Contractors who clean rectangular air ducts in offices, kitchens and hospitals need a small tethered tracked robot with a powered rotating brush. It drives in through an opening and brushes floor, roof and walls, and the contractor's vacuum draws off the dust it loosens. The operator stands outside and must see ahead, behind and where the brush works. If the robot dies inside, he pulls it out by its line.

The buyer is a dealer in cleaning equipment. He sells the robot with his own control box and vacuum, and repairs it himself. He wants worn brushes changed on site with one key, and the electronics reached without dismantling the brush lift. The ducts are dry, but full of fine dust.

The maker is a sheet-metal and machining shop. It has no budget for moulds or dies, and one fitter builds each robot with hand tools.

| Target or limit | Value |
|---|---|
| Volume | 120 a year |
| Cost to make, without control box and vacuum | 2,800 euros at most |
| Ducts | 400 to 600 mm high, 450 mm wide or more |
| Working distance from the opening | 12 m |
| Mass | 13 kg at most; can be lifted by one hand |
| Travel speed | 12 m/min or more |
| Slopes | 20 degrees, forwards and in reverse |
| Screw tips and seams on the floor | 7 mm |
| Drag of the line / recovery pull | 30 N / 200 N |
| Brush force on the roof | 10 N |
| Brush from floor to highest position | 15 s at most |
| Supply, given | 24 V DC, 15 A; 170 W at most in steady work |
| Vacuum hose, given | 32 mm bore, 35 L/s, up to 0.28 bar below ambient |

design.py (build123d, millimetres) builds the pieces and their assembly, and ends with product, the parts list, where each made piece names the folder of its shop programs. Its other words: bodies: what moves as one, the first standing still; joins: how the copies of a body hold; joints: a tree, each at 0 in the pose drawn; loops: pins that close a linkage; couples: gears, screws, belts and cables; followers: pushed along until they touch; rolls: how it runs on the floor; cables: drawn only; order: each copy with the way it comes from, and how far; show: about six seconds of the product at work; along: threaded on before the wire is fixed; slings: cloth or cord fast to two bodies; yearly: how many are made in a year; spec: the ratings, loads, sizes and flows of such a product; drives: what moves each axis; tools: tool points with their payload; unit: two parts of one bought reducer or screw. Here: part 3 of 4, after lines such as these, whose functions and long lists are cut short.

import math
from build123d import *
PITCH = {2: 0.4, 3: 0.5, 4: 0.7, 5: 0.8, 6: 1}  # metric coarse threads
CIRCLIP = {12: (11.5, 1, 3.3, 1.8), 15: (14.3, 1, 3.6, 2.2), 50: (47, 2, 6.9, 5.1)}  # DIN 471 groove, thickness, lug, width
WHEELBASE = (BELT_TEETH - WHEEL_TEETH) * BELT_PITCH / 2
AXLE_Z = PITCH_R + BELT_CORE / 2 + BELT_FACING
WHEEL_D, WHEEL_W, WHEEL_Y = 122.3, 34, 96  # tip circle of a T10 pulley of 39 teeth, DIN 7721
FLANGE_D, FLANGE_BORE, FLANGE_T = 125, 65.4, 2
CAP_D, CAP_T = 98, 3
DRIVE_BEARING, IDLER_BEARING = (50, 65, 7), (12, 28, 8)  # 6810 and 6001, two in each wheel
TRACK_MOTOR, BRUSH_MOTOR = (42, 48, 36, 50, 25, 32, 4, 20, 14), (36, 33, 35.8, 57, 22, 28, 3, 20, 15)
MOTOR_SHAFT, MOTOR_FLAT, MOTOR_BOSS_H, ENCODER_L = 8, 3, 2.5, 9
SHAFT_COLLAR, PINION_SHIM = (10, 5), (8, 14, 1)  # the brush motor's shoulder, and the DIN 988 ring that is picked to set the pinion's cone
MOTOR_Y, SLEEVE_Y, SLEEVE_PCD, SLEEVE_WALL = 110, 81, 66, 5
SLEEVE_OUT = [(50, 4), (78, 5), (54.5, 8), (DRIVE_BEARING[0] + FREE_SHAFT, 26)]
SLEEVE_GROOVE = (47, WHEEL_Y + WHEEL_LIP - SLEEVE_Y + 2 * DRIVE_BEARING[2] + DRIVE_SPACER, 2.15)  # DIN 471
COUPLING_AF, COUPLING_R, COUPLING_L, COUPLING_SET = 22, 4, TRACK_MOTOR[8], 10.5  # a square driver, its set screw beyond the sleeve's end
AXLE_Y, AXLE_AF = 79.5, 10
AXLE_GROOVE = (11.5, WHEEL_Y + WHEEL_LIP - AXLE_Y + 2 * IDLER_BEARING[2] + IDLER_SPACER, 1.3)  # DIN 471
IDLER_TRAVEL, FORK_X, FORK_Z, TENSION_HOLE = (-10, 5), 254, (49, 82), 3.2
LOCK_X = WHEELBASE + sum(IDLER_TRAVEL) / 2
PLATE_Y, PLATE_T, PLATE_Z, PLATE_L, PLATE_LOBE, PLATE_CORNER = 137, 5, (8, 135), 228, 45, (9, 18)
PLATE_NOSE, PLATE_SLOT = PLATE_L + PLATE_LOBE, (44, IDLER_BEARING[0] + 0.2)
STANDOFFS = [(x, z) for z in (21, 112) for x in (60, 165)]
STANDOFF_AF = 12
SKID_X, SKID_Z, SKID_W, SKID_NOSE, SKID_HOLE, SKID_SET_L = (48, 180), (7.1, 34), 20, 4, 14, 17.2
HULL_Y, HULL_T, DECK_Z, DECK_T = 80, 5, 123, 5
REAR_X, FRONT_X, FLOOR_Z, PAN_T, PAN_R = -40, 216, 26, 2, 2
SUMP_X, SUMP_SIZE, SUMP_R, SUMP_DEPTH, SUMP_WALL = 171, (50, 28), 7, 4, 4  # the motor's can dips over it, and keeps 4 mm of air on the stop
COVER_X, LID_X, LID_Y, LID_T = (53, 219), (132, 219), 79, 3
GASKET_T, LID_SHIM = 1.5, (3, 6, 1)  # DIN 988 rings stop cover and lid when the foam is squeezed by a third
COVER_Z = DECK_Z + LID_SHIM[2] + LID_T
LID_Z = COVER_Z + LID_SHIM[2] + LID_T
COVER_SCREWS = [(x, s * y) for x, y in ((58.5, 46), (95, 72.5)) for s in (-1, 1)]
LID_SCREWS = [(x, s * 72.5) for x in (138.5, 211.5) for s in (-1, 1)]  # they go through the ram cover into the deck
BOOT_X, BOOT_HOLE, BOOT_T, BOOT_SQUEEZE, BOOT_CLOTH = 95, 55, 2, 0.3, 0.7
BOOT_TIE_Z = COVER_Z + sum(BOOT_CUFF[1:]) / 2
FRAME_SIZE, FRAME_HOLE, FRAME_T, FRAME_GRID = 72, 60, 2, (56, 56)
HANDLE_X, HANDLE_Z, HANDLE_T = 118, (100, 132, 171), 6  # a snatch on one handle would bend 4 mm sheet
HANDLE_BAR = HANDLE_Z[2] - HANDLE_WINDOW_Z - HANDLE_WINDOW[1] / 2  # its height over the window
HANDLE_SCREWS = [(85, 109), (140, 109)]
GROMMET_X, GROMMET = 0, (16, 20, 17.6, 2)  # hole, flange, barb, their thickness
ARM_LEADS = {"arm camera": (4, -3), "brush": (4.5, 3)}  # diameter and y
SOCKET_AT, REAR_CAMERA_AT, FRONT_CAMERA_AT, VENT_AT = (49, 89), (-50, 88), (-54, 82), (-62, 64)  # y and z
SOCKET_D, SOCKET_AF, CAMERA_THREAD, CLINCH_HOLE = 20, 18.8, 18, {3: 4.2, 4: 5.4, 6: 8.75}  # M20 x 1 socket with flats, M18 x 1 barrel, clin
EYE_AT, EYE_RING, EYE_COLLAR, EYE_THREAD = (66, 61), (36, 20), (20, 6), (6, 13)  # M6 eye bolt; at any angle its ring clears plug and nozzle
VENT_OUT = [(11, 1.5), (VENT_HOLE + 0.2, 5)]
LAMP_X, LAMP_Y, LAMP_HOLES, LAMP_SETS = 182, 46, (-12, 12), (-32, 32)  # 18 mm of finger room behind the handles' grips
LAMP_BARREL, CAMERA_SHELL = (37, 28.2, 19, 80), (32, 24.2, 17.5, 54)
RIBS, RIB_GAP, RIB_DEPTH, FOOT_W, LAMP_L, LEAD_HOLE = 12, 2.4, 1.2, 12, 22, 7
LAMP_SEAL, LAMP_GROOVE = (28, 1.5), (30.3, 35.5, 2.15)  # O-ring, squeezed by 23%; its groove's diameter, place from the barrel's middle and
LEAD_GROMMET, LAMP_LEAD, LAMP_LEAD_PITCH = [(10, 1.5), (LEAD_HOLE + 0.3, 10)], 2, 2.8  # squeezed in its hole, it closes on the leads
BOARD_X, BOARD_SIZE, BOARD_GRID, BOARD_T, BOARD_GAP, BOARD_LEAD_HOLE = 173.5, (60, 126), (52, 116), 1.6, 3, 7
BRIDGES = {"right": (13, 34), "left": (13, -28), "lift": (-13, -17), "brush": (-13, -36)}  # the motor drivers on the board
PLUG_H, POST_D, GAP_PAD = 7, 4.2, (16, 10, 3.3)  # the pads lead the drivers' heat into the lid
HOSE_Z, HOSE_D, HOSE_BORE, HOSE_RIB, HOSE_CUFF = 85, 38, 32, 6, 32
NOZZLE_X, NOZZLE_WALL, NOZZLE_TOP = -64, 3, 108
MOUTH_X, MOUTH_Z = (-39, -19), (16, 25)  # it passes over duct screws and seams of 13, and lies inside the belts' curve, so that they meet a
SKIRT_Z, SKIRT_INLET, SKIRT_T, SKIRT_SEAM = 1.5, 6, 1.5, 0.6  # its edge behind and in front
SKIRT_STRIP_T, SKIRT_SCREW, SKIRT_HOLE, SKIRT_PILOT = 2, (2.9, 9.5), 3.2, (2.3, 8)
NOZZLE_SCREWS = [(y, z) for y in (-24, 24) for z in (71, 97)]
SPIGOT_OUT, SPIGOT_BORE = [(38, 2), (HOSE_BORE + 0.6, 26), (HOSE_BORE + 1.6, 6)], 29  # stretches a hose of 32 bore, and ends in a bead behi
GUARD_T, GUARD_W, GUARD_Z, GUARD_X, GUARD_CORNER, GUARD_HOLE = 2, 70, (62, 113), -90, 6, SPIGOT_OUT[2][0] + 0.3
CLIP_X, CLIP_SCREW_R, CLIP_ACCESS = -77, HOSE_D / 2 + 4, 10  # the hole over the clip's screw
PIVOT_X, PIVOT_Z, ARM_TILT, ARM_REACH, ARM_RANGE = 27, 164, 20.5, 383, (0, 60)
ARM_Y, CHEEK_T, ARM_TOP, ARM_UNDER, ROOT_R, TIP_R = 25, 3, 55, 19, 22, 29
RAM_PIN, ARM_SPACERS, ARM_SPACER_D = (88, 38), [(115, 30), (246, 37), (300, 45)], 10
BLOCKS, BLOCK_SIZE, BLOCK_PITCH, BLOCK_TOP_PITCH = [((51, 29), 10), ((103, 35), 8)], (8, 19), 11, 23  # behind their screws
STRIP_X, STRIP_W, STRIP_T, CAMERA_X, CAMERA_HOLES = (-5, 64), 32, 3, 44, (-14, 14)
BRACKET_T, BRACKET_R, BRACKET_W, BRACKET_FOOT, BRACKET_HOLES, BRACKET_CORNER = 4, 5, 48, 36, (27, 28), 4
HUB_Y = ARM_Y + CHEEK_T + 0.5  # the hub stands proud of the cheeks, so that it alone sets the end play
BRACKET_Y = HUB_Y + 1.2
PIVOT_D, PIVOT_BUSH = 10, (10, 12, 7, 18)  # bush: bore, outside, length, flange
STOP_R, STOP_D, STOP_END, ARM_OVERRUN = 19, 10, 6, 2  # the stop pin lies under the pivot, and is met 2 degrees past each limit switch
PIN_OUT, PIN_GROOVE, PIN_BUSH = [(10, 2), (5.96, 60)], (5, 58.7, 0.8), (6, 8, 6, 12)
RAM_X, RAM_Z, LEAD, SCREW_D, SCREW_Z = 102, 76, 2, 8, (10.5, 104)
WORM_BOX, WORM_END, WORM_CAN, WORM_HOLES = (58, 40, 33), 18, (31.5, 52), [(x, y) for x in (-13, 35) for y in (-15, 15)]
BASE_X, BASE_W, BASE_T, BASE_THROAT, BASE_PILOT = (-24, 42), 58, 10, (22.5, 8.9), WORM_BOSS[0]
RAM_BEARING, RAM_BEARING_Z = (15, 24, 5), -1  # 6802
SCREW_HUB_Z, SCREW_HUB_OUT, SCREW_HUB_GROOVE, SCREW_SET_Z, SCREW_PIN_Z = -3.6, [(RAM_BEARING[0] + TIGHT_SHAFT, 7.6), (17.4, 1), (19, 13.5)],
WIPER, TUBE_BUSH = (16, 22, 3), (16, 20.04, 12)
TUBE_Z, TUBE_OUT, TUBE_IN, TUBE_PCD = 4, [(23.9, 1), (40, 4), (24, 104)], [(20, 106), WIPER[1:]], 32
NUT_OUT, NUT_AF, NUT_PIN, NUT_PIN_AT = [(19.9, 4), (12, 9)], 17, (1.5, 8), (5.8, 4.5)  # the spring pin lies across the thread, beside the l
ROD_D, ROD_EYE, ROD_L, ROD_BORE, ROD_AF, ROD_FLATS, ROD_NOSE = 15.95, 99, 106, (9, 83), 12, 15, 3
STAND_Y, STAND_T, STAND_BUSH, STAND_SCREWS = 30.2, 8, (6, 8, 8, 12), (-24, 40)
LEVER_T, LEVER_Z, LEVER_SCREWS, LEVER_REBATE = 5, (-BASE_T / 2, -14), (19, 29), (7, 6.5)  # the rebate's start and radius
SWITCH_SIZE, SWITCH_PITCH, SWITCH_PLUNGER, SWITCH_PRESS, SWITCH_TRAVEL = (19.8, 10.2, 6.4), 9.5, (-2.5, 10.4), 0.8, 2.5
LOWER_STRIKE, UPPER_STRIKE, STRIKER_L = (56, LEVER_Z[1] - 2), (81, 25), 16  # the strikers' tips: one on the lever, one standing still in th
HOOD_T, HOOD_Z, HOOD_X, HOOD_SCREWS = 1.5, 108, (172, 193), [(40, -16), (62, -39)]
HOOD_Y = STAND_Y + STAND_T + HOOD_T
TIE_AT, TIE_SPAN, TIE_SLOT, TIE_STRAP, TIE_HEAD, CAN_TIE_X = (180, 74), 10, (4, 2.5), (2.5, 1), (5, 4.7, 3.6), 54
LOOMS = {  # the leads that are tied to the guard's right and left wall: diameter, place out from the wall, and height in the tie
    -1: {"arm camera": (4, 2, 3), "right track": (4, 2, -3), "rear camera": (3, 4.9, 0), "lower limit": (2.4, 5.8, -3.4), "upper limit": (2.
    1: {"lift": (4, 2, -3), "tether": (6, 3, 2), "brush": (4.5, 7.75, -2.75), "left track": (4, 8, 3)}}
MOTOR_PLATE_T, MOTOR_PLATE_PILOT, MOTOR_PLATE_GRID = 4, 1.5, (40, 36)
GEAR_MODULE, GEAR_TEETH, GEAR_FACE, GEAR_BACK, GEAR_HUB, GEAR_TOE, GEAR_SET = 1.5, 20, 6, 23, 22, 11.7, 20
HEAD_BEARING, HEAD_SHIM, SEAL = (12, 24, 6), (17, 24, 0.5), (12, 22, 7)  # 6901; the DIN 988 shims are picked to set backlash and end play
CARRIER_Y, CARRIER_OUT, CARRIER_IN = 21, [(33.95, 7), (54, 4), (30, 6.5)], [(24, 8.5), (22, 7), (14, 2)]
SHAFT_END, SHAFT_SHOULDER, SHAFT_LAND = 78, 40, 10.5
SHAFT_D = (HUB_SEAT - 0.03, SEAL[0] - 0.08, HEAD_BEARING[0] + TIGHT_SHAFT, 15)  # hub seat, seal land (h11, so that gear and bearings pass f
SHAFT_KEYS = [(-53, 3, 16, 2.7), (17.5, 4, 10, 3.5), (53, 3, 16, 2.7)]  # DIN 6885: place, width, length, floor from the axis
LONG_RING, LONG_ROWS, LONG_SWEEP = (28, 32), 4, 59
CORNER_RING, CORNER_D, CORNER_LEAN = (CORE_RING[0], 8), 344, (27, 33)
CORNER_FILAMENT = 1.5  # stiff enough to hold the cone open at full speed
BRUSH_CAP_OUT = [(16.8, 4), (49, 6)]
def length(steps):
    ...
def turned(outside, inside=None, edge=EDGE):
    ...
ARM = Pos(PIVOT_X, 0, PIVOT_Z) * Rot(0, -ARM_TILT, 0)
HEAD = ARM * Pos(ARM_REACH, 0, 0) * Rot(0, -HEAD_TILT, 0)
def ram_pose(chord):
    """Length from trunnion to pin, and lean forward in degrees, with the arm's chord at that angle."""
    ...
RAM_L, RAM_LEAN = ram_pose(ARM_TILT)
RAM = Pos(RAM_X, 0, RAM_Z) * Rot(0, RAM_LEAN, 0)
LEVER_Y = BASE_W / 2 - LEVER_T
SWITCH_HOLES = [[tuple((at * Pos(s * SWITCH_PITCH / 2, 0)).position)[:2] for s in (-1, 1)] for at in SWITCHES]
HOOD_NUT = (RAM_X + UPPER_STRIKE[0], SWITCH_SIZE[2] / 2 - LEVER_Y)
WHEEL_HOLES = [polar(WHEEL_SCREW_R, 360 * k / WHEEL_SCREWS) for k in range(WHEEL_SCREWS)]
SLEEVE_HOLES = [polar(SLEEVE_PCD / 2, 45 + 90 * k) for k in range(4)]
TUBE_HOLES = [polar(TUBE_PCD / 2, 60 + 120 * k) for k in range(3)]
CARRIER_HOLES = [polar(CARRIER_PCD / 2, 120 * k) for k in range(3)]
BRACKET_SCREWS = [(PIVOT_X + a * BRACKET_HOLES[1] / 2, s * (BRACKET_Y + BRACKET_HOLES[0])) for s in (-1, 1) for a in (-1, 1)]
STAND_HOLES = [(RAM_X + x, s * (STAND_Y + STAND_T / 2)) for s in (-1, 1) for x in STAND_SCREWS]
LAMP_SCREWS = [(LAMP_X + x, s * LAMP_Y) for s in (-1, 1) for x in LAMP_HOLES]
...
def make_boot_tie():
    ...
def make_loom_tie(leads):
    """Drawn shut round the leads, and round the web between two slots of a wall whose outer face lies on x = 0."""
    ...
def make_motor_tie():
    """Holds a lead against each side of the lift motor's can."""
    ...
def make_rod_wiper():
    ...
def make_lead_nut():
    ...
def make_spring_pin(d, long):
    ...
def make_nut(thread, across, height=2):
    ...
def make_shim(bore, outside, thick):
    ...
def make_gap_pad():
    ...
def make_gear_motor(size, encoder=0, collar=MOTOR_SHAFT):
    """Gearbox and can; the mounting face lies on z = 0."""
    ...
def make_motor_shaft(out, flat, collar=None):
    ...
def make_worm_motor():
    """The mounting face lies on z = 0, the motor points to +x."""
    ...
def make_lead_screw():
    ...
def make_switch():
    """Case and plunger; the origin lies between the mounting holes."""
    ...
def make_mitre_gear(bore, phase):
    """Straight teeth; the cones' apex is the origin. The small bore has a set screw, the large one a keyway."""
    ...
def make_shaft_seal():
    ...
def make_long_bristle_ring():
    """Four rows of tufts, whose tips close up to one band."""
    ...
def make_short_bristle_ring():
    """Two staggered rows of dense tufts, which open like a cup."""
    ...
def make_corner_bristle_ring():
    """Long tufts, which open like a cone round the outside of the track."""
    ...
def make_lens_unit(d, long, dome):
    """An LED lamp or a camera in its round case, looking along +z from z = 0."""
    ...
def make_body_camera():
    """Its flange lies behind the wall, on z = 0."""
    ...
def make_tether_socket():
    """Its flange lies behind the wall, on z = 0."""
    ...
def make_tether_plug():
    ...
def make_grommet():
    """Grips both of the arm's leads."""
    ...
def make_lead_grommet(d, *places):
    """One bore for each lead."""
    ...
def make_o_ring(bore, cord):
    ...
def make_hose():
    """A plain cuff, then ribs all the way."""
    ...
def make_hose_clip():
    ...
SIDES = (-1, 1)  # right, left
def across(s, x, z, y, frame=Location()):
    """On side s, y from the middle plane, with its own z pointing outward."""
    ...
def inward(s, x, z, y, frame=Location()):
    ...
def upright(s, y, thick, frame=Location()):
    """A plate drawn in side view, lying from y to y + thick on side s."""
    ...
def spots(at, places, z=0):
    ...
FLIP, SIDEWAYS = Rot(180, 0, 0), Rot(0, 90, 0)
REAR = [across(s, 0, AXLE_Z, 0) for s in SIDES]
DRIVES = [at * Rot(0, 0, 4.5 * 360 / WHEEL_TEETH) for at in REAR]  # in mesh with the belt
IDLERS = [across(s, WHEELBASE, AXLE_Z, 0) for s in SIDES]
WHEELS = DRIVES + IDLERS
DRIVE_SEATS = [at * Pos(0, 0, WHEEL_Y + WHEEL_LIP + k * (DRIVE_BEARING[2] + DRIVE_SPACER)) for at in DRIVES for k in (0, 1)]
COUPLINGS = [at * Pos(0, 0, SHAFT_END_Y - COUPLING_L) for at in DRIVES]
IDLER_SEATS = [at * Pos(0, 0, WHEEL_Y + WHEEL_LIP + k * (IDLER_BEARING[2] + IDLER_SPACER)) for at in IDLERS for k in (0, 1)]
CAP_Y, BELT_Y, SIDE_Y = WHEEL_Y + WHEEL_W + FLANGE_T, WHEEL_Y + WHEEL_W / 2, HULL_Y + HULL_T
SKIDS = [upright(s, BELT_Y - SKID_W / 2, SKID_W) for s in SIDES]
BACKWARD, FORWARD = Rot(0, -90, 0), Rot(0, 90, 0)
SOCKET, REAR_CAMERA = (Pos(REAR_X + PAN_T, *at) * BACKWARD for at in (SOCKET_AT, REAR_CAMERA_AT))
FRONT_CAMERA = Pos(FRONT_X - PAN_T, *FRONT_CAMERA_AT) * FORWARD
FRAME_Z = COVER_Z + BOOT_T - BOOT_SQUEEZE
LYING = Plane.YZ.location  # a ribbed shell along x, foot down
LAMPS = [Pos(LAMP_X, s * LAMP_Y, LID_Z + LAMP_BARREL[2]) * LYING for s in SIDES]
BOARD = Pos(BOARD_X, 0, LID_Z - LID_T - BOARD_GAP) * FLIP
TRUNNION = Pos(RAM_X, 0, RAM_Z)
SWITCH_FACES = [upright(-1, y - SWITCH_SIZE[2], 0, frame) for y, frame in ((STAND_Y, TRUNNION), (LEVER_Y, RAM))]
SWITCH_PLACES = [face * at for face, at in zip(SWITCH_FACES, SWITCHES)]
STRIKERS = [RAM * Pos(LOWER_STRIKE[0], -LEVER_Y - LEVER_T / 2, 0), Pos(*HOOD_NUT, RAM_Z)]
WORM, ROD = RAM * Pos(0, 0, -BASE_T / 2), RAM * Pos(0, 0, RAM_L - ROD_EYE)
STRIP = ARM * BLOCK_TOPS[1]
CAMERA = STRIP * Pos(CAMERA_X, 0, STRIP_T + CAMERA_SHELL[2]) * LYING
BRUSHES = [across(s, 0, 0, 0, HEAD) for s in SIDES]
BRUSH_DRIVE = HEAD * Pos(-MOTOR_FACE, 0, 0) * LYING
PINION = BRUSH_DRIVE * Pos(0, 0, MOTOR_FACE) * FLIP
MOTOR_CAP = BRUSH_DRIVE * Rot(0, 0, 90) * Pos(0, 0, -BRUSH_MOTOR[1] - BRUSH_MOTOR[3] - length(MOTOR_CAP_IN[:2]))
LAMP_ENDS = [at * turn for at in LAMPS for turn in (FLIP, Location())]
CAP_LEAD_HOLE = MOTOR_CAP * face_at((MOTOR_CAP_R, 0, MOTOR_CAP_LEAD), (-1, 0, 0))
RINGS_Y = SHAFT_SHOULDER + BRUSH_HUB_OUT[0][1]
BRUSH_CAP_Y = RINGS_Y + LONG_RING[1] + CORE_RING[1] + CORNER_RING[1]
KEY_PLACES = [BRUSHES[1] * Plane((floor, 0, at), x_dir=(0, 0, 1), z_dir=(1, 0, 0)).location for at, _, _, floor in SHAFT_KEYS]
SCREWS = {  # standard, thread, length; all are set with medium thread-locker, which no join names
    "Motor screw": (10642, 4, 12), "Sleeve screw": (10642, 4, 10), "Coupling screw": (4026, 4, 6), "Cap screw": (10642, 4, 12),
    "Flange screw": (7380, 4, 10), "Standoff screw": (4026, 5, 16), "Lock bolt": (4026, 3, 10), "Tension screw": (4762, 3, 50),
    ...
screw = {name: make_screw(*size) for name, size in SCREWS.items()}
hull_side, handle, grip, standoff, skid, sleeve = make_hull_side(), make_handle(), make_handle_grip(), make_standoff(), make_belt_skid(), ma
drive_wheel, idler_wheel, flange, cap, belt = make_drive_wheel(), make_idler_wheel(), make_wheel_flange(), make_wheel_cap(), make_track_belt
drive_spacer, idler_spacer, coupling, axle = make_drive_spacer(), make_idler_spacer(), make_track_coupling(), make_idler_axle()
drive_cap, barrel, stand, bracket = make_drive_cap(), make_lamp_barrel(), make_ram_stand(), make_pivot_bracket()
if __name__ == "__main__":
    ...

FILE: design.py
    cheek, block, spacer, pin_sleeve, carrier = make_arm_cheek(), make_cross_block(), make_arm_spacer(), make_pin_sleeve(), make_bearing_carrier()
    brush_hub, brush_cap, skirt_screw, inner_spacer = make_brush_hub(), make_brush_cap(), make_screw(7049, *SKIRT_SCREW), make_inner_spacer()
    track_motor, track_shaft = make_gear_motor(TRACK_MOTOR, ENCODER_L), make_motor_shaft(*TRACK_MOTOR[7:])
    drive_rings, idler_rings = make_thin_bearing(*DRIVE_BEARING), make_bearing(*IDLER_BEARING)
    ram_rings, head_rings = make_bearing(*RAM_BEARING), make_bearing(*HEAD_BEARING)
    drive_clip, idler_clip, clinch_nut, seal = make_circlip(50), make_circlip(12), make_clinch_nut(4, 7.9, 2), make_shaft_seal()
    stand_bush, pin_bush, pivot_bush, trunnion = make_bush(*STAND_BUSH), make_bush(*PIN_BUSH), make_bush(*PIVOT_BUSH), make_shoulder_screw()
    lamp, body_camera, camera_nut = make_lens_unit(LAMP_BARREL[1] - 0.2, LAMP_L, 20), make_body_camera(), make_nut(CAMERA_THREAD, 21)
    (switch, plunger), vent, skirt_strip, lamp_seal = make_switch(), turned(VENT_OUT), make_skirt_strip(), make_o_ring(*LAMP_SEAL)
    lamp_grommet = make_lead_grommet(LAMP_LEAD, *[(s * LAMP_LEAD_PITCH / 2, 0) for s in SIDES])
    lid_shim, head_shim, gap_pad, lock_nut = make_shim(*LID_SHIM), make_shim(*HEAD_SHIM), make_gap_pad(), make_nut(3, 5.5, 2.4)
    board_post, brush_key = turned([(POST_D, LID_T + BOARD_GAP)], [(3, LID_T + BOARD_GAP)], 0), make_key(*SHAFT_KEYS[0][1:3])
    core_ring, long_ring, corner_ring = make_short_bristle_ring(), make_long_bristle_ring(), make_corner_bristle_ring()
    assembly = Compound(children=[
        make_hull_pan(),  # Hull pan-1
        *[upright(s, HULL_Y, HULL_T) * hull_side for s in SIDES],  # Hull side
        Pos(0, 0, FLOOR_Z + PAN_T) * make_ram_bed(),  # Ram bed-1
        Pos(SUMP_X, 0, FLOOR_Z) * make_sump(),  # Sump-1
        Pos(0, 0, DECK_Z - DECK_T) * make_deck(),  # Deck-1
        *[Pos(REAR_X + PAN_T, *at) * FORWARD * clinch_nut for at in NOZZLE_SCREWS],  # Clinch nut
        Pos(REAR_X + PAN_T, *EYE_AT) * FORWARD * make_clinch_nut(6, 11, 4),  # Eye nut-1
        Pos(REAR_X, *EYE_AT) * BACKWARD * Rot(0, 0, 90) * make_tow_eye(),  # Tow eye-1
        Pos(REAR_X - VENT_OUT[0][1], *VENT_AT) * FORWARD * vent,  # Hull vent-1
        Pos(GROMMET_X, 0, DECK_Z - DECK_T - GROMMET[3]) * make_grommet(),  # Grommet-1
        SOCKET * make_tether_socket(),  # Tether socket-1
        SOCKET * Pos(0, 0, PAN_T) * make_nut(SOCKET_D, 23),  # Socket nut-1
        SOCKET * Pos(0, 0, 4.5) * make_tether_plug(),  # Tether plug-1
        *[at * body_camera for at in (REAR_CAMERA, FRONT_CAMERA)],  # Body camera
        *[at * Pos(0, 0, PAN_T) * camera_nut for at in (REAR_CAMERA, FRONT_CAMERA)],  # Camera nut
        make_nozzle(),  # Nozzle-1
        make_skirt(),  # Skirt-1
        *[Pos(x, 0, 0) * Plane.YZ.location * skirt_strip for x in (MOUTH_X[0] - SKIRT_T - SKIRT_STRIP_T, MOUTH_X[1] + SKIRT_T)],  # Skirt strip
        *[at * skirt_screw for at in mouth_holes(SKIRT_T + SKIRT_STRIP_T)],  # Skirt screw
        Pos(NOZZLE_X + SPIGOT_OUT[0][1], 0, HOSE_Z) * BACKWARD * make_spigot(),  # Spigot-1
        Pos(NOZZLE_X, 0, 0) * BACKWARD * make_hose_guard(),  # Hose guard-1
        *[Pos(NOZZLE_X - GUARD_T, *at) * BACKWARD * screw["Nozzle screw"] for at in NOZZLE_SCREWS],  # Nozzle screw
        make_hose(),  # Suction hose-1
        Pos(CLIP_X, 0, HOSE_Z) * BACKWARD * Rot(0, 0, -90) * make_hose_clip(),  # Hose clip-1
        *[across(s, HANDLE_X, HANDLE_Z[2] - HANDLE_BAR / 2, SIDE_Y) * grip for s in SIDES],  # Handle grip
        *[upright(s, SIDE_Y, HANDLE_T) * handle for s in SIDES],  # Handle
        *[across(s, *at, SIDE_Y + HANDLE_T) * screw["Handle screw"] for s in SIDES for at in HANDLE_SCREWS],  # Handle screw
        *[at * Pos(0, 0, SLEEVE_Y) * sleeve for at in REAR],  # Motor sleeve
        *[p * screw["Sleeve screw"] for at in REAR for p in spots(at, SLEEVE_HOLES, SLEEVE_Y + length(SLEEVE_OUT[:2]))],  # Sleeve screw
        *[at * Pos(0, 0, MOTOR_Y) * track_motor for at in REAR],  # Track motor
        *[at * Pos(0, 0, MOTOR_Y) * track_shaft for at in DRIVES],  # Track motor shaft
        *[p * screw["Motor screw"] for at in REAR for p in spots(at, motor_holes(TRACK_MOTOR), MOTOR_Y + SLEEVE_WALL)],  # Motor screw
        *[at * coupling for at in COUPLINGS],  # Track coupling
        *[at * Pos(MOTOR_FLAT + 6, 0, COUPLING_SET) * SIDEWAYS * screw["Coupling screw"] for at in COUPLINGS],  # Coupling screw
        *[at * Pos(0, 0, WHEEL_Y) * drive_wheel for at in DRIVES],  # Drive wheel
        *[at * drive_rings[0] for at in DRIVE_SEATS],  # Drive bearing inner
        *[at * drive_rings[1] for at in DRIVE_SEATS],  # Drive bearing outer
        *[at * Pos(0, 0, DRIVE_BEARING[2]) * drive_spacer for at in DRIVE_SEATS],  # Drive spacer
        *[at * Pos(0, 0, DRIVE_BEARING[2]) * inner_spacer for at in DRIVE_SEATS[::2]],  # Inner spacer
        *[at * Pos(0, 0, SLEEVE_Y + SLEEVE_GROOVE[1]) * drive_clip for at in REAR],  # Drive circlip
        *[at * Pos(0, 0, AXLE_Y) * axle for at in IDLERS],  # Idler axle
        *[at * Pos(0, 0, WHEEL_Y) * idler_wheel for at in IDLERS],  # Idler wheel
        *[at * idler_rings[0] for at in IDLER_SEATS],  # Idler bearing inner
        *[at * idler_rings[1] for at in IDLER_SEATS],  # Idler bearing outer
        *[at * Pos(0, 0, IDLER_BEARING[2]) * idler_spacer for at in IDLER_SEATS],  # Idler spacer
        *[at * Pos(0, 0, AXLE_Y + AXLE_GROOVE[1]) * idler_clip for at in IDLERS],  # Idler circlip
        *[Pos(FORK_X, s * (HULL_Y + HULL_T / 2), AXLE_Z) * FORWARD * screw["Fork screw"] for s in SIDES],  # Fork screw
        *[Pos(PLATE_NOSE, s * (PLATE_Y + PLATE_T / 2), AXLE_Z) * FORWARD * screw["Tension screw"] for s in SIDES],  # Tension screw
        *[Pos(LOCK_X, s * (HULL_Y + HULL_T / 2), AXLE_Z + AXLE_AF / 2 + SCREWS["Lock bolt"][2]) * screw["Lock bolt"] for s in SIDES],  # Lock bolt
        *[at * Pos(0, 0, y) * flange for at in WHEELS for y in (WHEEL_Y - FLANGE_T, WHEEL_Y + WHEEL_W)],  # Wheel flange
        *[p * FLIP * screw["Flange screw"] for at in WHEELS for p in spots(at, WHEEL_HOLES, WHEEL_Y - FLANGE_T)],  # Flange screw
        *[at * Pos(0, 0, CAP_Y - length(DRIVE_CAP_OUT[:2])) * drive_cap for at in DRIVES],  # Drive cap
        *[at * Pos(0, 0, CAP_Y) * cap for at in IDLERS],  # Wheel cap
        *[p * screw["Cap screw"] for at in WHEELS for p in spots(at, WHEEL_HOLES, CAP_Y + CAP_T)],  # Cap screw
        *[upright(s, BELT_Y, 0) * Pos(0, AXLE_Z) * belt for s in SIDES],  # Track belt
        *[across(s, *at, SIDE_Y) * standoff for s in SIDES for at in STANDOFFS],  # Standoff
        *[inward(s, *at, HULL_Y) * screw["Standoff screw"] for s in SIDES for at in STANDOFFS],  # Standoff screw
        *[at * skid for at in SKIDS],  # Belt skid
        *[at * p * Pos(0, 0, STANDOFF_AF / 2 + 10 - SKID_SET_L) * screw["Skid screw"] for at in SKIDS for p in SKID_SETS],  # Skid screw
        upright(-1, PLATE_Y, PLATE_T) * make_right_side_plate(),  # Right side plate-1
        upright(1, PLATE_Y, PLATE_T) * make_left_side_plate(),  # Left side plate-1
        *[across(s, *at, PLATE_Y + PLATE_T) * screw["Plate screw"] for s in SIDES for at in STANDOFFS],  # Plate screw
        Pos(0, 0, DECK_Z) * make_cover_gasket(),  # Cover gasket-1
        Pos(0, 0, COVER_Z - LID_T) * make_ram_cover(),  # Ram cover-1
        *[Pos(*at, COVER_Z) * screw["Cover screw"] for at in COVER_SCREWS],  # Cover screw
        Pos(BOOT_X, 0, COVER_Z) * make_ram_boot(),  # Ram boot-1
        RAM * Pos(0, 0, BOOT_TIE_Z - RAM_Z) * make_boot_tie(),  # Boot tie-1
        Pos(BOOT_X, 0, FRAME_Z) * make_boot_frame(),  # Boot frame-1

        *[Pos(*at, FRAME_Z + FRAME_T) * screw["Frame screw"] for at in FRAME_SCREWS],  # Frame screw
        Pos(0, 0, COVER_Z) * make_lid_gasket(),  # Lid gasket-1
        *[Pos(*at, z) * lid_shim for z, places in ((DECK_Z, COVER_SCREWS + LID_SCREWS), (COVER_Z, LID_SCREWS)) for at in places],  # Lid shim
        Pos(0, 0, LID_Z - LID_T) * make_lid(),  # Lid-1
        *[Pos(*at, LID_Z) * screw["Lid screw"] for at in LID_SCREWS],  # Lid screw
        *[at * barrel for at in LAMPS],  # Lamp barrel
        *[at * Pos(0, 0, LAMP_GROOVE[1] + LAMP_GROOVE[2] / 2) * lamp_seal for at in LAMP_ENDS],  # Lamp seal
        *[at * Pos(0, 0, LAMP_BARREL[3] / 2) * lamp for at in LAMP_ENDS],  # Lamp
        *[at * Pos(0, 0.1 - LAMP_BARREL[1] / 2 - SCREWS["Lamp set screw"][2], z) * Rot(90, 0, 0) * screw["Lamp set screw"] for at in LAMPS for z in LAMP_SETS],  # Lamp set screw
        *[Pos(*at, LID_Z - LID_T) * FLIP * screw["Lamp screw"] for at in LAMP_SCREWS],  # Lamp screw
        *[Pos(LAMP_X, s * LAMP_Y, LID_Z - LID_T - LEAD_GROMMET[0][1]) * lamp_grommet for s in SIDES],  # Lamp grommet
        *[Pos(*at, LID_Z) * FLIP * board_post for at in BOARD_SCREWS],  # Board post
        *[p * gap_pad for p in spots(BOARD, BRIDGES.values(), -BOARD_GAP)],  # Gap pad
        BOARD * make_control_board(),  # Control board-1
        *[p * screw["Board screw"] for p in spots(BOARD, grid(0, BOARD_GRID), BOARD_T)],  # Board screw
        *[upright(s, STAND_Y, STAND_T, TRUNNION) * stand for s in SIDES],  # Ram stand
        *[Pos(*at, FLOOR_Z) * FLIP * screw["Stand screw"] for at in STAND_HOLES],  # Stand screw
        *[inward(s, RAM_X, RAM_Z, STAND_Y) * stand_bush for s in SIDES],  # Stand bush
        *[at * switch for at in SWITCH_PLACES],  # Limit switch
        *[at * plunger for at in SWITCH_PLACES],  # Switch plunger
        *[p * FLIP * screw["Switch screw"] for face, holes in zip(SWITCH_FACES, SWITCH_HOLES) for p in spots(face, holes)],  # Switch screw
        RAM * make_ram_base(),  # Ram base-1
        upright(-1, LEVER_Y, LEVER_T, RAM) * make_limit_lever(),  # Limit lever-1
        *[across(-1, x, 0, BASE_W / 2, RAM) * screw["Lever screw"] for x in LEVER_SCREWS],  # Lever screw
        make_motor_guard(),  # Motor guard-1
        *[across(s, *at, HOOD_Y, TRUNNION) * screw["Guard screw"] for s in SIDES for at in HOOD_SCREWS],  # Guard screw
        Pos(*HOOD_NUT, HOOD_Z - HOOD_T) * FLIP * make_clinch_nut(3, 6.3, 1.5),  # Guard nut-1
        *[at * Pos(0, 0, z + STRIKER_L) * screw["Striker"] for at, (_, z) in zip(STRIKERS, (LOWER_STRIKE, UPPER_STRIKE))],  # Striker
        *[at * Pos(0, 0, z) * lock_nut for at, z in zip(STRIKERS, (LEVER_Z[0], HOOD_Z - RAM_Z))],  # Striker nut
        across(-1, *TIE_AT, HOOD_Y) * Rot(0, -90, 0) * make_loom_tie(LOOMS[-1]),  # Right loom tie-1
        across(1, *TIE_AT, HOOD_Y) * Rot(0, -90, 0) * make_loom_tie(LOOMS[1]),  # Left loom tie-1
        WORM * Pos(CAN_TIE_X, 0, -WORM_BOX[2] / 2) * LYING * make_motor_tie(),  # Motor tie-1
        *[across(s, 0, 0, BASE_W / 2, RAM) * trunnion for s in SIDES],  # Trunnion
        WORM * make_worm_motor(),  # Lift motor-1
        WORM * make_motor_shaft(15, 12),  # Lift motor shaft-1
        *[p * screw["Worm screw"] for p in spots(RAM, WORM_HOLES, BASE_T / 2)],  # Worm screw
        RAM * Pos(0, 0, SCREW_HUB_Z) * make_screw_coupling(),  # Screw coupling-1
        RAM * Pos(0, 0, RAM_BEARING_Z) * ram_rings[0],  # Ram bearing inner-1
        RAM * Pos(0, 0, RAM_BEARING_Z) * ram_rings[1],  # Ram bearing outer-1
        RAM * Pos(0, 0, RAM_BEARING_Z - 1) * make_circlip(15),  # Ram circlip-1
        RAM * Pos(MOTOR_FLAT + 6, 0, SCREW_SET_Z) * SIDEWAYS * screw["Ram set screw"],  # Ram set screw-1
        RAM * Pos(0, 0, SCREW_Z[0]) * make_lead_screw(),  # Lead screw-1
        RAM * Pos(-9, 0, SCREW_PIN_Z) * SIDEWAYS * turned([(3, 18)], edge=0.3),  # Screw pin-1
        ROD * Pos(0, 0, -NUT_OUT[0][1]) * make_lead_nut(),  # Lead nut-1
        across(1, *NUT_PIN_AT, NUT_PIN[1] / 2, ROD) * make_spring_pin(*NUT_PIN),  # Nut pin-1
        ROD * make_ram_rod(),  # Ram rod-1
        *[across(s, 0, ROD_EYE, ROD_AF / 2, ROD) * pin_bush for s in SIDES],  # Rod bush
        RAM * Pos(0, 0, TUBE_Z) * make_ram_tube(),  # Ram tube-1
        RAM * Pos(0, 0, TUBE_Z + TUBE_IN[0][1] - TUBE_BUSH[2]) * turned([TUBE_BUSH[1:]], [(TUBE_BUSH[0] + 0.04, TUBE_BUSH[2])], 0.3),  # Tube bush-1
        RAM * Pos(0, 0, TUBE_Z + TUBE_IN[0][1]) * make_rod_wiper(),  # Rod wiper-1
        *[p * screw["Tube screw"] for p in spots(RAM, TUBE_HOLES, TUBE_Z + length(TUBE_OUT[:2]))],  # Tube screw
        *[Pos(PIVOT_X, s * BRACKET_Y, DECK_Z) * Rot(0, 0, -90 * s) * bracket for s in SIDES],  # Pivot bracket
        *[Pos(*at, DECK_Z + BRACKET_T) * screw["Bracket screw"] for at in BRACKET_SCREWS],  # Bracket screw
        inward(-1, PIVOT_X, PIVOT_Z, BRACKET_Y) * make_pivot_pin(),  # Pivot pin-1
        inward(-1, PIVOT_X, PIVOT_Z - STOP_R, length(STOP_PIN_OUT) / 2) * make_stop_pin(),  # Stop pin-1
        *[across(s, PIVOT_X, PIVOT_Z, BRACKET_Y + BRACKET_T) * screw["Pivot screw"] for s in SIDES],  # Pivot screw
        *[upright(s, ARM_Y, CHEEK_T, ARM) * cheek for s in SIDES],  # Arm cheek
        inward(-1, 0, 0, HUB_Y, ARM) * make_pivot_hub(),  # Pivot hub-1
        *[across(s, 0, 0, HUB_Y, ARM) * pivot_bush for s in SIDES],  # Pivot bush
        *[ARM * at * Pos(0, 0, -BLOCK_SIZE[1] / 2) * block for at in BLOCK_TOPS],  # Cross block
        *[across(s, *at, ARM_Y + CHEEK_T, ARM) * screw["Block screw"] for s in SIDES for at in BLOCK_HOLES],  # Block screw
        *[inward(-1, *at, ARM_Y, ARM) * spacer for at in ARM_SPACERS],  # Arm spacer
        *[across(s, *at, ARM_Y + CHEEK_T, ARM) * screw["Spacer screw"] for s in SIDES for at in ARM_SPACERS],  # Spacer screw
        inward(-1, *RAM_PIN, ARM_Y + CHEEK_T + PIN_OUT[0][1], ARM) * make_ram_pin(),  # Ram pin-1
        *[inward(s, *RAM_PIN, ARM_Y, ARM) * pin_sleeve for s in SIDES],  # Pin sleeve
        across(1, *RAM_PIN, PIN_GROOVE[1] - PIN_OUT[0][1] - ARM_Y - CHEEK_T, ARM) * make_e_clip(),  # Pin clip-1
        ARM * make_cable_guard(),  # Cable guard-1
        STRIP * make_camera_strip(),  # Camera strip-1
        *[ARM * at * Pos(0, s * BLOCK_TOP_PITCH / 2, STRIP_T) * screw["Top screw"] for at in BLOCK_TOPS for s in SIDES],  # Top screw
        CAMERA * make_camera_shell(),  # Camera shell-1
        CAMERA * Pos(0, 0, CAMERA_SHELL[3] / 2) * make_lens_unit(CAMERA_SHELL[1] - 0.2, CAMERA_SHELL[3], 19),  # Arm camera-1
        CAMERA * Pos(0, 0.1 - CAMERA_SHELL[1] / 2 - 5, 0) * Rot(90, 0, 0) * screw["Camera set screw"],  # Camera set screw-1
        *[STRIP * Pos(CAMERA_X + x, 0, 0) * FLIP * screw["Camera screw"] for x in CAMERA_HOLES],  # Camera screw
        BRUSHES[0] * make_head_housing(),  # Head housing-1
        BRUSH_DRIVE * make_motor_plate(),  # Motor plate-1
        BRUSH_DRIVE * make_gear_motor(BRUSH_MOTOR, collar=SHAFT_COLLAR[0]),  # Brush motor-1
        BRUSH_DRIVE * make_motor_shaft(*BRUSH_MOTOR[7:], SHAFT_COLLAR),  # Brush motor shaft-1
        BRUSH_DRIVE * Pos(0, 0, SHAFT_COLLAR[1]) * make_shim(*PINION_SHIM),  # Pinion shim-1
        *[p * screw["Head motor screw"] for p in spots(BRUSH_DRIVE, motor_holes(BRUSH_MOTOR), MOTOR_PLATE_T + MOTOR_PLATE_PILOT)],  # Head motor screw
        *[p * FLIP * screw["Motor plate screw"] for p in spots(BRUSH_DRIVE, grid(0, MOTOR_PLATE_GRID))],  # Motor plate screw
        MOTOR_CAP * make_motor_cap(),  # Motor cap-1
        MOTOR_CAP * Pos(0, 0, -VENT_OUT[0][1]) * vent,  # Cap vent-1
        CAP_LEAD_HOLE * Pos(0, 0, -LEAD_GROMMET[0][1]) * make_lead_grommet(ARM_LEADS["brush"][0], (0, 0)),  # Lead grommet-1
        *[MOTOR_CAP * at * Pos(0, 0, BRUSH_MOTOR[2] / 2 + 3 - MOTOR_CAP_R) * screw["Motor cap screw"] for at in MOTOR_CAP_SETS],  # Motor cap screw
        PINION * make_mitre_gear(MOTOR_SHAFT, 0.5),  # Mitre pinion-1
        PINION * Pos(MOTOR_FLAT + 6, 0, GEAR_SET) * SIDEWAYS * screw["Pinion set screw"],  # Pinion set screw-1
        BRUSHES[1] * Pos(0, 0, -SHAFT_END) * make_brush_shaft(),  # Brush shaft-1
        BRUSHES[1] * make_mitre_gear(SHAFT_D[2] + 0.01, 0),  # Mitre gear-1
        KEY_PLACES[1] * make_key(*SHAFT_KEYS[1][1:3]),  # Gear key-1
        *[at * brush_key for at in KEY_PLACES[::2]],  # Brush key
        *[at * Pos(0, 0, CARRIER_Y) * carrier for at in BRUSHES],  # Bearing carrier
        *[p * screw["Carrier screw"] for at in BRUSHES for p in spots(at, CARRIER_HOLES, CARRIER_Y + length(CARRIER_OUT[:2]))],  # Carrier screw
        *[at * Pos(0, 0, GEAR_BACK) * head_rings[0] for at in BRUSHES],  # Head bearing inner
        *[at * Pos(0, 0, GEAR_BACK) * head_rings[1] for at in BRUSHES],  # Head bearing outer
        *[at * Pos(0, 0, GEAR_BACK + HEAD_BEARING[2]) * head_shim for at in BRUSHES],  # Head shim
        *[at * Pos(0, 0, CARRIER_Y + length(CARRIER_IN[:2])) * FLIP * seal for at in BRUSHES],  # Shaft seal
        *[at * Pos(0, 0, SHAFT_SHOULDER) * brush_hub for at in BRUSHES],  # Brush hub
        *[at * p * long_ring for at, p in zip(BRUSHES, (Pos(0, 0, RINGS_Y), Pos(0, 0, RINGS_Y + LONG_RING[1]) * FLIP))],  # Long bristle ring
        *[at * Pos(0, 0, RINGS_Y + LONG_RING[1]) * core_ring for at in BRUSHES],  # Short bristle ring
        *[at * Pos(0, 0, BRUSH_CAP_Y - CORNER_RING[1]) * corner_ring for at in BRUSHES],  # Corner bristle ring
        *[at * Pos(0, 0, BRUSH_CAP_Y - BRUSH_CAP_OUT[0][1]) * brush_cap for at in BRUSHES],  # Brush cap
        *[at * Pos(0, 0, BRUSH_CAP_Y + BRUSH_CAP_OUT[1][1]) * screw["Brush screw"] for at in BRUSHES],  # Brush screw
    ])


# ---- The product
def n(piece, *numbers):
    return [f"{piece}-{k}" for k in numbers]


def share(piece, count, k=0):
    """The k-th run of that many copies."""
    return n(piece, *range(k * count + 1, (k + 1) * count + 1))


def point(at, x=0, y=0, z=0):
    return [round(v, 3) for v in (at * Pos(x, y, z)).position]


def way(at, x=0, y=0, z=1):
    return [round(v, 6) for v in (at * Pos(x, y, z)).position - at.position]


def thread(male, d, start, end, pitch=None):
    return {"male": male, "d": d, "pitch": pitch or PITCH[d], "from": list(start), "to": list(end)}


def made(material, finish, *names):
    return {name: {"folder": name.lower().replace(" ", "_"), "material": material, "finish": finish} for name in names}


def bought(what, material, finish, grams, **more):
    return {"bought": what, "material": material, "finish": finish, "grams": grams, **more}


def put(copies, side, travel):
    return {"put": [copies] if isinstance(copies, str) else copies, "from": list(side), "travel": travel}


def group(name, *steps):
    return {"group": name, "steps": list(steps)}


def back(v):
    return [-a for a in v]


X, Y, Z = [1, 0, 0], [0, 1, 0], [0, 0, 1]
BAR, SHEET, STAINLESS, ACETAL = "aluminium 6061-T6", "aluminium 5052-H32", "stainless steel 303", "acetal (POM)"
YELLOW, SILVER, ANODISED = "#e8ae10 paint", "#c9cdcb paint", "anodised aluminium"
TRACK_UNIT = "planetary gear motor 42 mm, 24 V, 30 W, 156:1, 37 rpm, 4 N m, Hall encoder, shaft 8 x 20 with flat"
BRUSH_UNIT = "planetary gear motor 36 mm, 24 V, 40 W, 27:1, 300 rpm, 0.85 N m, shouldered and ball-raced shaft for 120 N of side load"
LIFT_UNIT = "right-angle DC worm gear motor, type 5840 with a 31 mm can, 24 V, 15 W, 200 rpm, 0.35 N m, Hall encoder"
SCREW_UNIT = "rolled lead screw Tr8x2, 93.5 long, cross-drilled 3, with bronze nut with spanner flats and an M12 x 1 spigot"
SWITCH_UNIT = "sealed snap-action limit microswitch with long-stroke pin plunger (2.5 mm) and solder tags, IP67, 3 A"
DRIVE_UNIT = "thin section bearing 6810-2RS 50 x 65 x 7, radial, sealed, 6.1 kN"
SOCKET_UNIT = "six-pole circular socket M20 x 1 with flats and rear flange, 10 A"
CAMERA_UNIT = "panel camera M18 x 1, 12 V 1 W, 1080p, IP67"
PLASTIC_BUSH = "flanged plain bush {} x {} x {}, flange {}, plastic"

pieces = {
    **made(SHEET, SILVER, "Hull pan", "Hull side", "Ram bed", "Sump", "Deck", "Ram cover", "Lid"),
    **made(SHEET, YELLOW, "Handle", "Right side plate", "Left side plate", "Pivot bracket", "Arm cheek"),
    **made(SHEET, ANODISED, "Hose guard", "Skirt strip", "Wheel flange", "Wheel cap", "Boot frame", "Camera strip", "Limit lever", "Motor guard"),
    **made(BAR, ANODISED, "Spigot", "Motor sleeve", "Drive wheel", "Drive cap", "Idler wheel", "Drive spacer", "Inner spacer", "Idler spacer", "Standoff",
           "Ram stand", "Ram base", "Ram tube", "Ram rod", "Pin sleeve", "Pivot hub", "Arm spacer",
           "Cross block", "Head housing", "Motor plate", "Bearing carrier", "Brush hub", "Brush cap", "Motor cap"),
    **made(BAR, ANODISED, "Lamp barrel", "Camera shell"),
    **made(STAINLESS, "stainless steel", "Track coupling", "Idler axle", "Screw coupling", "Pivot pin", "Stop pin", "Brush shaft"),
    **made("alloy steel 42CrMo4", "zinc steel", "Ram pin"),
    **made(ACETAL, "black plastic", "Belt skid"),
    "Skirt": {"folder": "skirt", "material": "rubber EPDM", "finish": "black rubber"},
    **made("PA12", "#c4c8c6 plastic", "Nozzle"),
    **made("PA12", "#6e4450 plastic", "Cable guard"),
    **made("foam", "black rubber", "Cover gasket", "Lid gasket"),  # closed-cell EPDM, self-adhesive
    **made("FR4", "green", "Control board"),
    **{name: {"bought": f"ISO{standard} M{m}x{long}", "finish": "stainless steel"} for name, (standard, m, long) in SCREWS.items()},
    "Clinch nut": {"bought": "CLINCH M4"},
    "Eye nut": {"bought": "CLINCH M6"},
    "Guard nut": {"bought": "CLINCH M3"},
    "Tow eye": bought("eye bolt M6, 75 kg, steel C15E, zinc-plated", "forged steel C15E", "zinc steel", 45, threads=[thread(True, EYE_THREAD[0], (0, 0, -EYE_THREAD[1]), (0, 0, 0))]),
    "Skirt screw": {"bought": "TAPPING {}x{}".format(*SKIRT_SCREW), "finish": "stainless steel"},
    "Nut pin": bought("slotted spring pin ISO 8752 {} x {}, heavy duty, 1.58 kN".format(*NUT_PIN), "spring steel", "oiled spring steel", 0.066, flexible=True),
    "Striker nut": {"bought": "ISO4032 M3", "finish": "stainless steel"},
    "Screw pin": {"bought": "ISO2338 3x18"},
    "Pin clip": {"bought": "DIN6799 5"},
    **{f"{name} bearing {ring}": {"bought": f"BEARING {size}"} for name, size in (("Idler", 6001), ("Ram", 6802), ("Head", 6901)) for ring in ("inner", "outer")},
    "Drive bearing inner": bought(DRIVE_UNIT, "bearing steel", "ground steel", 21),
    "Drive bearing outer": bought(DRIVE_UNIT, "bearing steel", "ground steel", 30),
    **{name: bought(f"shaft circlip DIN 471 {d} x {CIRCLIP[d][1]}", "spring steel", "blackened steel", grams, flexible=True)
       for name, d, grams in (("Drive circlip", 50, 9.8), ("Idler circlip", 12, 0.5), ("Ram circlip", 15, 0.7))},
    **{name: bought(PLASTIC_BUSH.format(*size), "filled pa6 with solid lubricant", "dark grey plastic", grams)
       for name, size, grams in (("Stand bush", STAND_BUSH, 0.3), ("Rod bush", PIN_BUSH, 0.25), ("Pivot bush", PIVOT_BUSH, 0.6))},
    "Tube bush": bought("plain bush 16 x 20 x 12, oil-filled", "sintered bronze", "bronze", 9),
    "Rod wiper": bought("metal-cased rod wiper 16 x 22 x 3/4, nbr", "rubber", "black rubber", 1.5),
    "Ram boot": bought("sewn lever gaiter of PU-coated cloth, with felt-faced square flange 72, cuff 24", "fabric", "#d8d2d2 plastic", 9),
    "Boot tie": bought("nylon strap tie 2.5 wide, 140 long", "pa66", "natural white nylon", 0.3, flexible=True),
    **{name: bought(f"cable tie 2.5 x {long}, nylon, 80 N", "pa66", "natural white nylon", grams, flexible=True)
       for name, long, grams in (("Right loom tie", 100, 0.3), ("Left loom tie", 100, 0.3), ("Motor tie", 160, 0.45))},
    **{name: bought("push-in membrane vent for an 8 mm hole, IP67", "TPE", "black rubber", 0.4) for name in ("Cap vent", "Hull vent")},
    "Track motor": bought(TRACK_UNIT, "steel and zinc", "steel", 560, threads=[thread(False, 4, (*at, 0), (*at, -8)) for at in motor_holes(TRACK_MOTOR)]),
    "Track motor shaft": bought(TRACK_UNIT, "steel C45", "steel", 11),
    "Brush motor": bought(BRUSH_UNIT, "steel and zinc", "blackened steel", 367, threads=[thread(False, 3, (*at, 0), (*at, -8)) for at in motor_holes(BRUSH_MOTOR)]),
    "Brush motor shaft": bought(BRUSH_UNIT, "steel C45", "steel", 11),
    "Lift motor": bought(LIFT_UNIT, "zinc alloy", "zinc alloy", 390, threads=[thread(False, 4, (*at, 0), (*at, -7)) for at in WORM_HOLES]),
    "Lift motor shaft": bought(LIFT_UNIT, "steel", "steel", 9),
    "Lead screw": bought(SCREW_UNIT, "stainless steel 304", "steel", 29),
    "Lead nut": bought(SCREW_UNIT, "phosphor bronze", "bronze", 16, threads=[thread(True, NUT_OUT[1][0], (0, 0, NUT_OUT[0][1]), (0, 0, length(NUT_OUT)), NUT_PITCH)]),
    "Trunnion": bought("shoulder screw ISO 7379 6 x 10, M5", "steel", "blackened steel", 6, threads=[thread(True, 5, (0, 0, 0), (0, 0, -9))]),
    "Limit switch": bought(SWITCH_UNIT, "pbt", "black plastic", 1.6),
    "Switch plunger": bought(SWITCH_UNIT, "pbt", "red plastic", 0.02),
    "Mitre pinion": bought("mitre gear module 1.5, 20 teeth, induction-hardened to 50 HRC, bore 8, tapped M4", "steel C45", "blackened steel", 35,
                           threads=[thread(False, 4, (GEAR_HUB / 2, 0, GEAR_SET), (MOTOR_SHAFT / 2, 0, GEAR_SET))]),
    "Mitre gear": bought("mitre gear module 1.5, 20 teeth, induction-hardened to 50 HRC, bore 12, keyway", "steel C45", "blackened steel", 30),
    "Gear key": bought("parallel key DIN6885 A 4 x 4 x 10, steel C45", "steel C45", "bright steel", 1.2),
    "Brush key": bought("parallel key DIN6885 A 3 x 3 x 16, steel C45", "steel C45", "bright steel", 1.1),
    "Shaft seal": bought("rotary shaft seal 12 x 22 x 7, type A, nbr", "rubber", "black rubber", 4.1),
    "Track belt": bought("timing belt T10, 32 wide, endless, 860 long, 86 teeth, with soft rubber facing 2.5 thick", "rubber", "black rubber", 200, flexible=True),
    "Handle grip": bought("rubber hose 6 x 10, EPDM, 86 long, slit along its length", "rubber", "black rubber", 5),
    "Short bristle ring": bought("cupped bristle ring 176 mm, 32 tufts of nylon 66 on a core turned from plastic bar", "PA6", "#14141c plastic", 70),
    "Long bristle ring": bought("fanned bristle ring 360 mm, 4 rows of 16 tufts of nylon 66 on a core turned from plastic bar", "PA6", "#14141c plastic", 140),
    "Corner bristle ring": bought(f"conical bristle ring 344 mm, 16 tufts of {CORNER_FILAMENT} mm nylon 66 on a core turned from plastic bar", "PA6", "#14141c plastic", 50),
    "Lamp": bought("LED spot lamp 28 mm, 24 V 2 W, IP67", "aluminium", "#f4f4ee plastic", 20),
    "Arm camera": bought("bullet camera 24 mm, 12 V 1 W, 1080p, IP67", "aluminium", "#f4f4ee plastic", 38),
    "Body camera": bought(CAMERA_UNIT, "aluminium", "black plastic", 12, threads=[thread(True, CAMERA_THREAD, (0, 0, 0), (0, 0, 8), 1)]),
    "Camera nut": bought("panel nut M18 x 1", "brass", "nickel", 2.2, threads=[thread(False, CAMERA_THREAD, (0, 0, 0), (0, 0, 2), 1)]),
    "Tether socket": bought(SOCKET_UNIT, "zinc alloy", "nickel", 19, threads=[thread(True, SOCKET_D, (0, 0, 0), (0, 0, 13), 1)]),
    "Socket nut": bought("panel nut M20 x 1", "brass", "nickel", 2.4, threads=[thread(False, SOCKET_D, (0, 0, 0), (0, 0, 2), 1)]),
    "Tether plug": bought("six-pole circular cable plug with M20 x 1 ring and cable clamp, 10 A", "zinc alloy", "nickel", 41, threads=[thread(False, SOCKET_D, (0, 0, 0), (0, 0, 8.5), 1)]),
    "Board post": {"bought": f"STANDOFF M3x{LID_T + BOARD_GAP}"},
    "Grommet": bought("slit rubber grommet for two cables, 16 mm hole, 5 mm panel", "rubber", "black rubber", 1.6, flexible=True),
    "Lead grommet": bought("rubber sleeve grommet, 7 mm hole, for a 4.5 mm lead, 10 long", "rubber", "black rubber", 0.4, flexible=True),
    "Lamp grommet": bought("two-way rubber sealing grommet, 7 mm hole, for two 2 mm leads, 10 long", "rubber", "black rubber", 0.5, flexible=True),
    "Lamp seal": {"bought": "ORING {}x{}".format(*LAMP_SEAL)},
    "Gap pad": bought("thermal gap pad 16 x 10 x 3.3 (0.130 in), 6 W/mK, self-adhesive", "silicone", "grey rubber", 1.5),
    **{name: bought("shim ring DIN 988 {} x {} x {}".format(*size), "steel", "bright steel", grams) for name, size, grams in (("Lid shim", LID_SHIM, 0.16), ("Head shim", HEAD_SHIM, 0.85), ("Pinion shim", PINION_SHIM, 0.8))},
    "Suction hose": bought("corrugated EVA suction hose, 32 bore, with cuff", "TPE", "#16171b plastic", 200, flexible=True),  # EVA and 15 m long; its first metre is drawn
    "Hose clip": bought("worm-drive hose clip 32 to 50, 9 wide", "stainless steel 304", "stainless steel", 18),
}


def wheel_parts(w):
    return share("Wheel flange", 2, w) + share("Flange screw", 4, w) + share("Cap screw", 4, w)


SIDE_NAMES = ("right", "left")
bodies = {
    "hull": ["Hull pan-1"],
    **{f"{side} drive wheel": wheel_parts(k) + share("Drive bearing outer", 2, k) + share("Drive spacer", 2, k) + [f"{piece}-{k + 1}" for piece in (
        "Drive wheel", "Drive cap", "Track motor shaft", "Track coupling", "Coupling screw")] for k, side in enumerate(SIDE_NAMES)},
    # Each idler's axle slides in its two slots to tension the belt, and is locked there; it counts as part of the hull
    **{f"{side} idler wheel": n("Idler wheel", k + 1) + n("Wheel cap", k + 1) + wheel_parts(k + 2) + share("Idler bearing outer", 2, k) + share("Idler spacer", 2, k)
       for k, side in enumerate(SIDE_NAMES)},
    "arm": [copy for piece, count in {
        "Arm cheek": 2, "Pivot hub": 1, "Pivot bush": 2, "Cross block": 2, "Block screw": 8, "Arm spacer": 3, "Spacer screw": 6, "Ram pin": 1, "Pin sleeve": 2,
        "Pin clip": 1, "Cable guard": 1, "Camera strip": 1, "Top screw": 4, "Camera shell": 1, "Arm camera": 1, "Camera set screw": 1, "Camera screw": 2,
        "Head housing": 1, "Motor plate": 1, "Brush motor": 1, "Head motor screw": 4, "Motor plate screw": 4, "Motor cap": 1, "Motor cap screw": 2, "Cap vent": 1,
        "Bearing carrier": 2, "Carrier screw": 6, "Head bearing outer": 2, "Head shim": 2, "Shaft seal": 2}.items() for copy in share(piece, count)] + ["Lead grommet-1"],
    "brushes": [copy for piece, count in {
        "Brush shaft": 1, "Mitre gear": 1, "Gear key": 1, "Brush key": 2, "Head bearing inner": 2, "Brush hub": 2, "Short bristle ring": 2,
        "Long bristle ring": 2, "Corner bristle ring": 2, "Brush cap": 2, "Brush screw": 2}.items() for copy in share(piece, count)],
    "brush pinion": ["Brush motor shaft-1", "Pinion shim-1", "Mitre pinion-1", "Pinion set screw-1"],
    "ram": ["Ram base-1", "Lift motor-1", "Ram bearing outer-1", "Ram tube-1", "Tube bush-1", "Rod wiper-1", "Ram boot-1", "Boot tie-1", *share("Trunnion", 2), *share("Worm screw", 4), *share("Tube screw", 3),
            "Limit lever-1", *share("Lever screw", 2), "Striker-1", "Striker nut-1", "Limit switch-2", *share("Switch screw", 2, 1), "Motor tie-1"],
    "ram screw": ["Lift motor shaft-1", "Screw coupling-1", "Ram bearing inner-1", "Ram circlip-1", "Ram set screw-1", "Lead screw-1", "Screw pin-1"],
    "ram rod": ["Ram rod-1", "Lead nut-1", "Nut pin-1", *share("Rod bush", 2)],
    "lower plunger": ["Switch plunger-1"],
    "upper plunger": ["Switch plunger-2"],
}

joins = [
    *[[plate, side, "weld"] for plate in ("Hull pan-1", "Ram bed-1", "Deck-1") for side in share("Hull side", 2)],  # TIG
    *[[plate, "Hull pan-1", "weld"] for plate in ("Ram bed-1", "Sump-1", "Deck-1")],
    *[[copy, seat, "press"] for copies, seat in (
        (share("Clinch nut", 4) + ["Eye nut-1", "Hull vent-1"], "Hull pan-1"), (share("Board post", 4) + share("Lamp grommet", 2), "Lid-1"), (share("Rod bush", 2) + ["Nut pin-1"], "Ram rod-1"),
        (["Tube bush-1", "Rod wiper-1"], "Ram tube-1"), (share("Pivot bush", 2), "Pivot hub-1"), (["Screw pin-1", "Ram bearing inner-1"], "Screw coupling-1"),
        (["Lead grommet-1", "Cap vent-1"], "Motor cap-1"), (["Guard nut-1"], "Motor guard-1"), (share("Head bearing inner", 2), "Brush shaft-1")) for copy in copies],
    *[[copy, f"{seat}-{k + 1}", "press"] for k in (0, 1) for copies, seat in (
        (share("Drive bearing outer", 2, k), "Drive wheel"), (share("Idler bearing outer", 2, k), "Idler wheel"),
        (n("Stand bush", k + 1), "Ram stand"), (n("Shaft seal", k + 1), "Bearing carrier")) for copy in copies],
    *[[f"{clip}-{k}", f"{seat}-{k}", "snap"] for k in (1, 2) for clip, seat in (("Drive circlip", "Motor sleeve"), ("Idler circlip", "Idler axle"))],
    ["Ram circlip-1", "Screw coupling-1", "snap"], ["Pin clip-1", "Ram pin-1", "snap"], ["Grommet-1", "Deck-1", "snap"],
    *[[copy, "Ram cover-1", "glue"] for copy in ["Cover gasket-1", *share("Lid shim", 8)]],
    *[[copy, "Lid-1", "glue"] for copy in ["Lid gasket-1", *share("Lid shim", 4, 2), *share("Gap pad", 4)]],
    *[[f"Handle grip-{k}", f"Handle-{k}", "glue"] for k in (1, 2)],
    ["Spigot-1", "Nozzle-1", "glue"], ["Suction hose-1", "Spigot-1", "press"], ["Hose clip-1", "Suction hose-1", "clamp"],
    ["Boot tie-1", "Ram boot-1", "clamp"], ["Ram boot-1", "Ram tube-1", "clamp"],
    ["Right loom tie-1", "Motor guard-1", "tie"], ["Left loom tie-1", "Motor guard-1", "tie"], ["Motor tie-1", "Lift motor-1", "tie"],
]

RAM_ENDS = [ram_pose(chord) for chord in ARM_RANGE]
joints = [
    *[{"name": f"{side} track", "type": "hinge", "on": "hull", "moves": f"{side} drive wheel", "at": [0, s * BELT_Y, AXLE_Z], "axis": Y} for s, side in zip(SIDES, SIDE_NAMES)],
    *[{"name": f"{side} idler", "type": "hinge", "on": "hull", "moves": f"{side} idler wheel", "at": [WHEELBASE, s * BELT_Y, AXLE_Z], "axis": Y} for s, side in zip(SIDES, SIDE_NAMES)],
    # The arm's last 2 degrees down bend the bristles against the floor; they are drawn straight
    {"name": "lift", "type": "hinge", "on": "hull", "moves": "arm", "at": point(ARM), "axis": back(Y), "range": [chord - ARM_TILT for chord in ARM_RANGE]},
    {"name": "brush", "type": "hinge", "on": "arm", "moves": "brushes", "at": point(HEAD), "axis": Y},
    {"name": "brush motor", "type": "hinge", "on": "arm", "moves": "brush pinion", "at": point(BRUSH_DRIVE), "axis": way(BRUSH_DRIVE)},
    {"name": "ram swing", "type": "hinge", "on": "hull", "moves": "ram", "at": point(RAM), "axis": Y, "range": [lean - RAM_LEAN for _, lean in RAM_ENDS[::-1]]},
    {"name": "ram stroke", "type": "slide", "on": "ram", "moves": "ram rod", "at": point(ROD), "axis": way(RAM), "range": [long - RAM_L for long, _ in RAM_ENDS]},
    {"name": "lift motor", "type": "hinge", "on": "ram", "moves": "ram screw", "at": point(RAM), "axis": way(RAM)},
    *[{"name": f"{end} limit", "type": "slide", "on": body, "moves": f"{end} plunger", "at": point(at, *SWITCH_PLUNGER, SWITCH_SIZE[2] / 2), "axis": way(at, 0, -1, 0), "range": [0, SWITCH_TRAVEL]}
      for end, body, at in zip(("lower", "upper"), ("hull", "ram"), SWITCH_PLACES)],
]

def drive_steps(k, s):
    """Motor, sleeve and coupling, built aside and slid into the hull's side; every screw is driven from outside."""
    out, c = [0, s, 0], k + 1
    return [
        group(f"drive {c}", put(n("Motor sleeve", c), out, 5), put(n("Track motor", c) + n("Track motor shaft", c), back(out), 60), put(share("Motor screw", 4, k), out, 30),
              put(n("Track coupling", c), out, 25), put(n("Coupling screw", c), way(COUPLINGS[k], 1, 0, 0), 12)),
        put(f"@drive {c}", out, 100), put(share("Sleeve screw", 4, k), out, 15),
        put(n("Idler axle", c), out, 10), put(n("Fork screw", c), X, 35),         group(f"handle {c}", put(n("Handle", c), out, 5), put(n("Handle grip", c), back(out), 12)), put(f"@handle {c}", out, 10), put(share("Handle screw", 2, k), out, 15),
        *[step for j in range(4 * k + 1, 4 * k + 5) for step in (
            group(f"standoff {j}", put(n("Standoff", j), out, 5), put(n("Standoff screw", j), back(out), 15)), put(f"@standoff {j}", out, 25))]]


def rings(bearing, c):
    return n(f"{bearing} bearing inner", c) + n(f"{bearing} bearing outer", c)


def wheel_steps(kind, k, w, out):
    first, second = 2 * k + 1, 2 * k + 2
    return [
        group(f"wheel {w + 1}", put(n(f"{kind} wheel", k + 1), out, 5), put(n("Wheel flange", 2 * w + 1), back(out), 10), put(share("Flange screw", 4, w), back(out), 15),
              *[put(copies, out, 40) for copies in (rings(kind, first), n(f"{kind} spacer", first) + n("Inner spacer", k + 1) * (kind == "Drive"), rings(kind, second))]),
        put(f"@wheel {w + 1}", out, 50), put(n(f"{kind} circlip", k + 1), out, 30), put(n(f"{kind} spacer", second), out, 25)]


def track_steps(k, s):
    out, c = [0, s, 0], k + 1
    return [*wheel_steps("Drive", k, k, out), *wheel_steps("Idler", k, k + 2, out),
            put(n("Belt skid", c), out, 40), *[put(n("Skid screw", 2 * k + j), way(SKIDS[k] * p), 15) for j, p in enumerate(SKID_SETS, 1)],
            put(n("Track belt", c), out, 45),  # it goes on with the idler slid back, and is tensioned afterwards
            put(n("Wheel flange", 2 * k + 2, 2 * k + 6), out, 15), put(n("Drive cap", c), out, 20),
            put(n("Wheel cap", c), out, 15), put(share("Cap screw", 4, k) + share("Cap screw", 4, k + 2), out, 15),
            put(n(f"{SIDE_NAMES[k].title()} side plate", 1), out, 10), put(share("Plate screw", 4, k), out, 20), put(n("Tension screw", c), X, 55), put(n("Lock bolt", c), Z, 15)]


def both(piece, count, travel):
    """The right copies from the right, then the left ones from the left."""
    return [put(share(piece, count, k), [0, s, 0], travel) for k, s in enumerate(SIDES)]


UP_RAM, UP_ARM, UP_STRIP, ALONG_MOTOR = way(RAM), way(ARM), way(STRIP), way(BRUSH_DRIVE)
order = [
    put("Hull pan-1", Z, 5), put(share("Clinch nut", 4) + ["Eye nut-1"], X, 10), put("Ram bed-1", Z, 110), put("Sump-1", back(Z), 10), *both("Hull side", 1, 10), put("Deck-1", Z, 15), put("Grommet-1", Z, 12),
    put(["Tow eye-1", "Hull vent-1"], back(X), 20),
    {"put": ["Tether socket-1"], "path": [[125, 0, 0], [0, 0, 60]]}, put("Socket nut-1", back(X), 15),
    {"put": ["Body camera-1"], "path": [[125, 0, 0], [0, 0, 60]]}, put("Camera nut-1", back(X), 12),
    {"put": ["Body camera-2"], "path": [[-30, 0, 0], [0, 0, 60]]}, put("Camera nut-2", X, 12),
    group("nozzle", put("Nozzle-1", Z, 5), put("Skirt-1", back(Z), 12),
          *[step for k, s in enumerate(SIDES) for step in (put(n("Skirt strip", k + 1), [s, 0, 0], 10), put(share("Skirt screw", 4, k), [s, 0, 0], 12))]),
    put("@nozzle", back(X), 40), put("Spigot-1", back(X), 10), put("Hose guard-1", back(X), 40), put(share("Nozzle screw", 4), back(X), 35),
    *[step for k, s in enumerate(SIDES) for step in drive_steps(k, s) + track_steps(k, s)],
    group("screw", put("Screw coupling-1", UP_RAM, 5), put(["Ram bearing inner-1", "Ram bearing outer-1"], back(UP_RAM), 12), put("Ram circlip-1", back(UP_RAM), 8),
          put(["Lead screw-1", "Lead nut-1"], UP_RAM, 15), put("Screw pin-1", way(RAM, 1, 0, 0), 22)),
    group("stand", put("Ram stand-1", Z, 5), put("Stand bush-1", Y, 10), put(["Limit switch-1", "Switch plunger-1"], Y, 10), put(share("Switch screw", 2), Y, 15)),
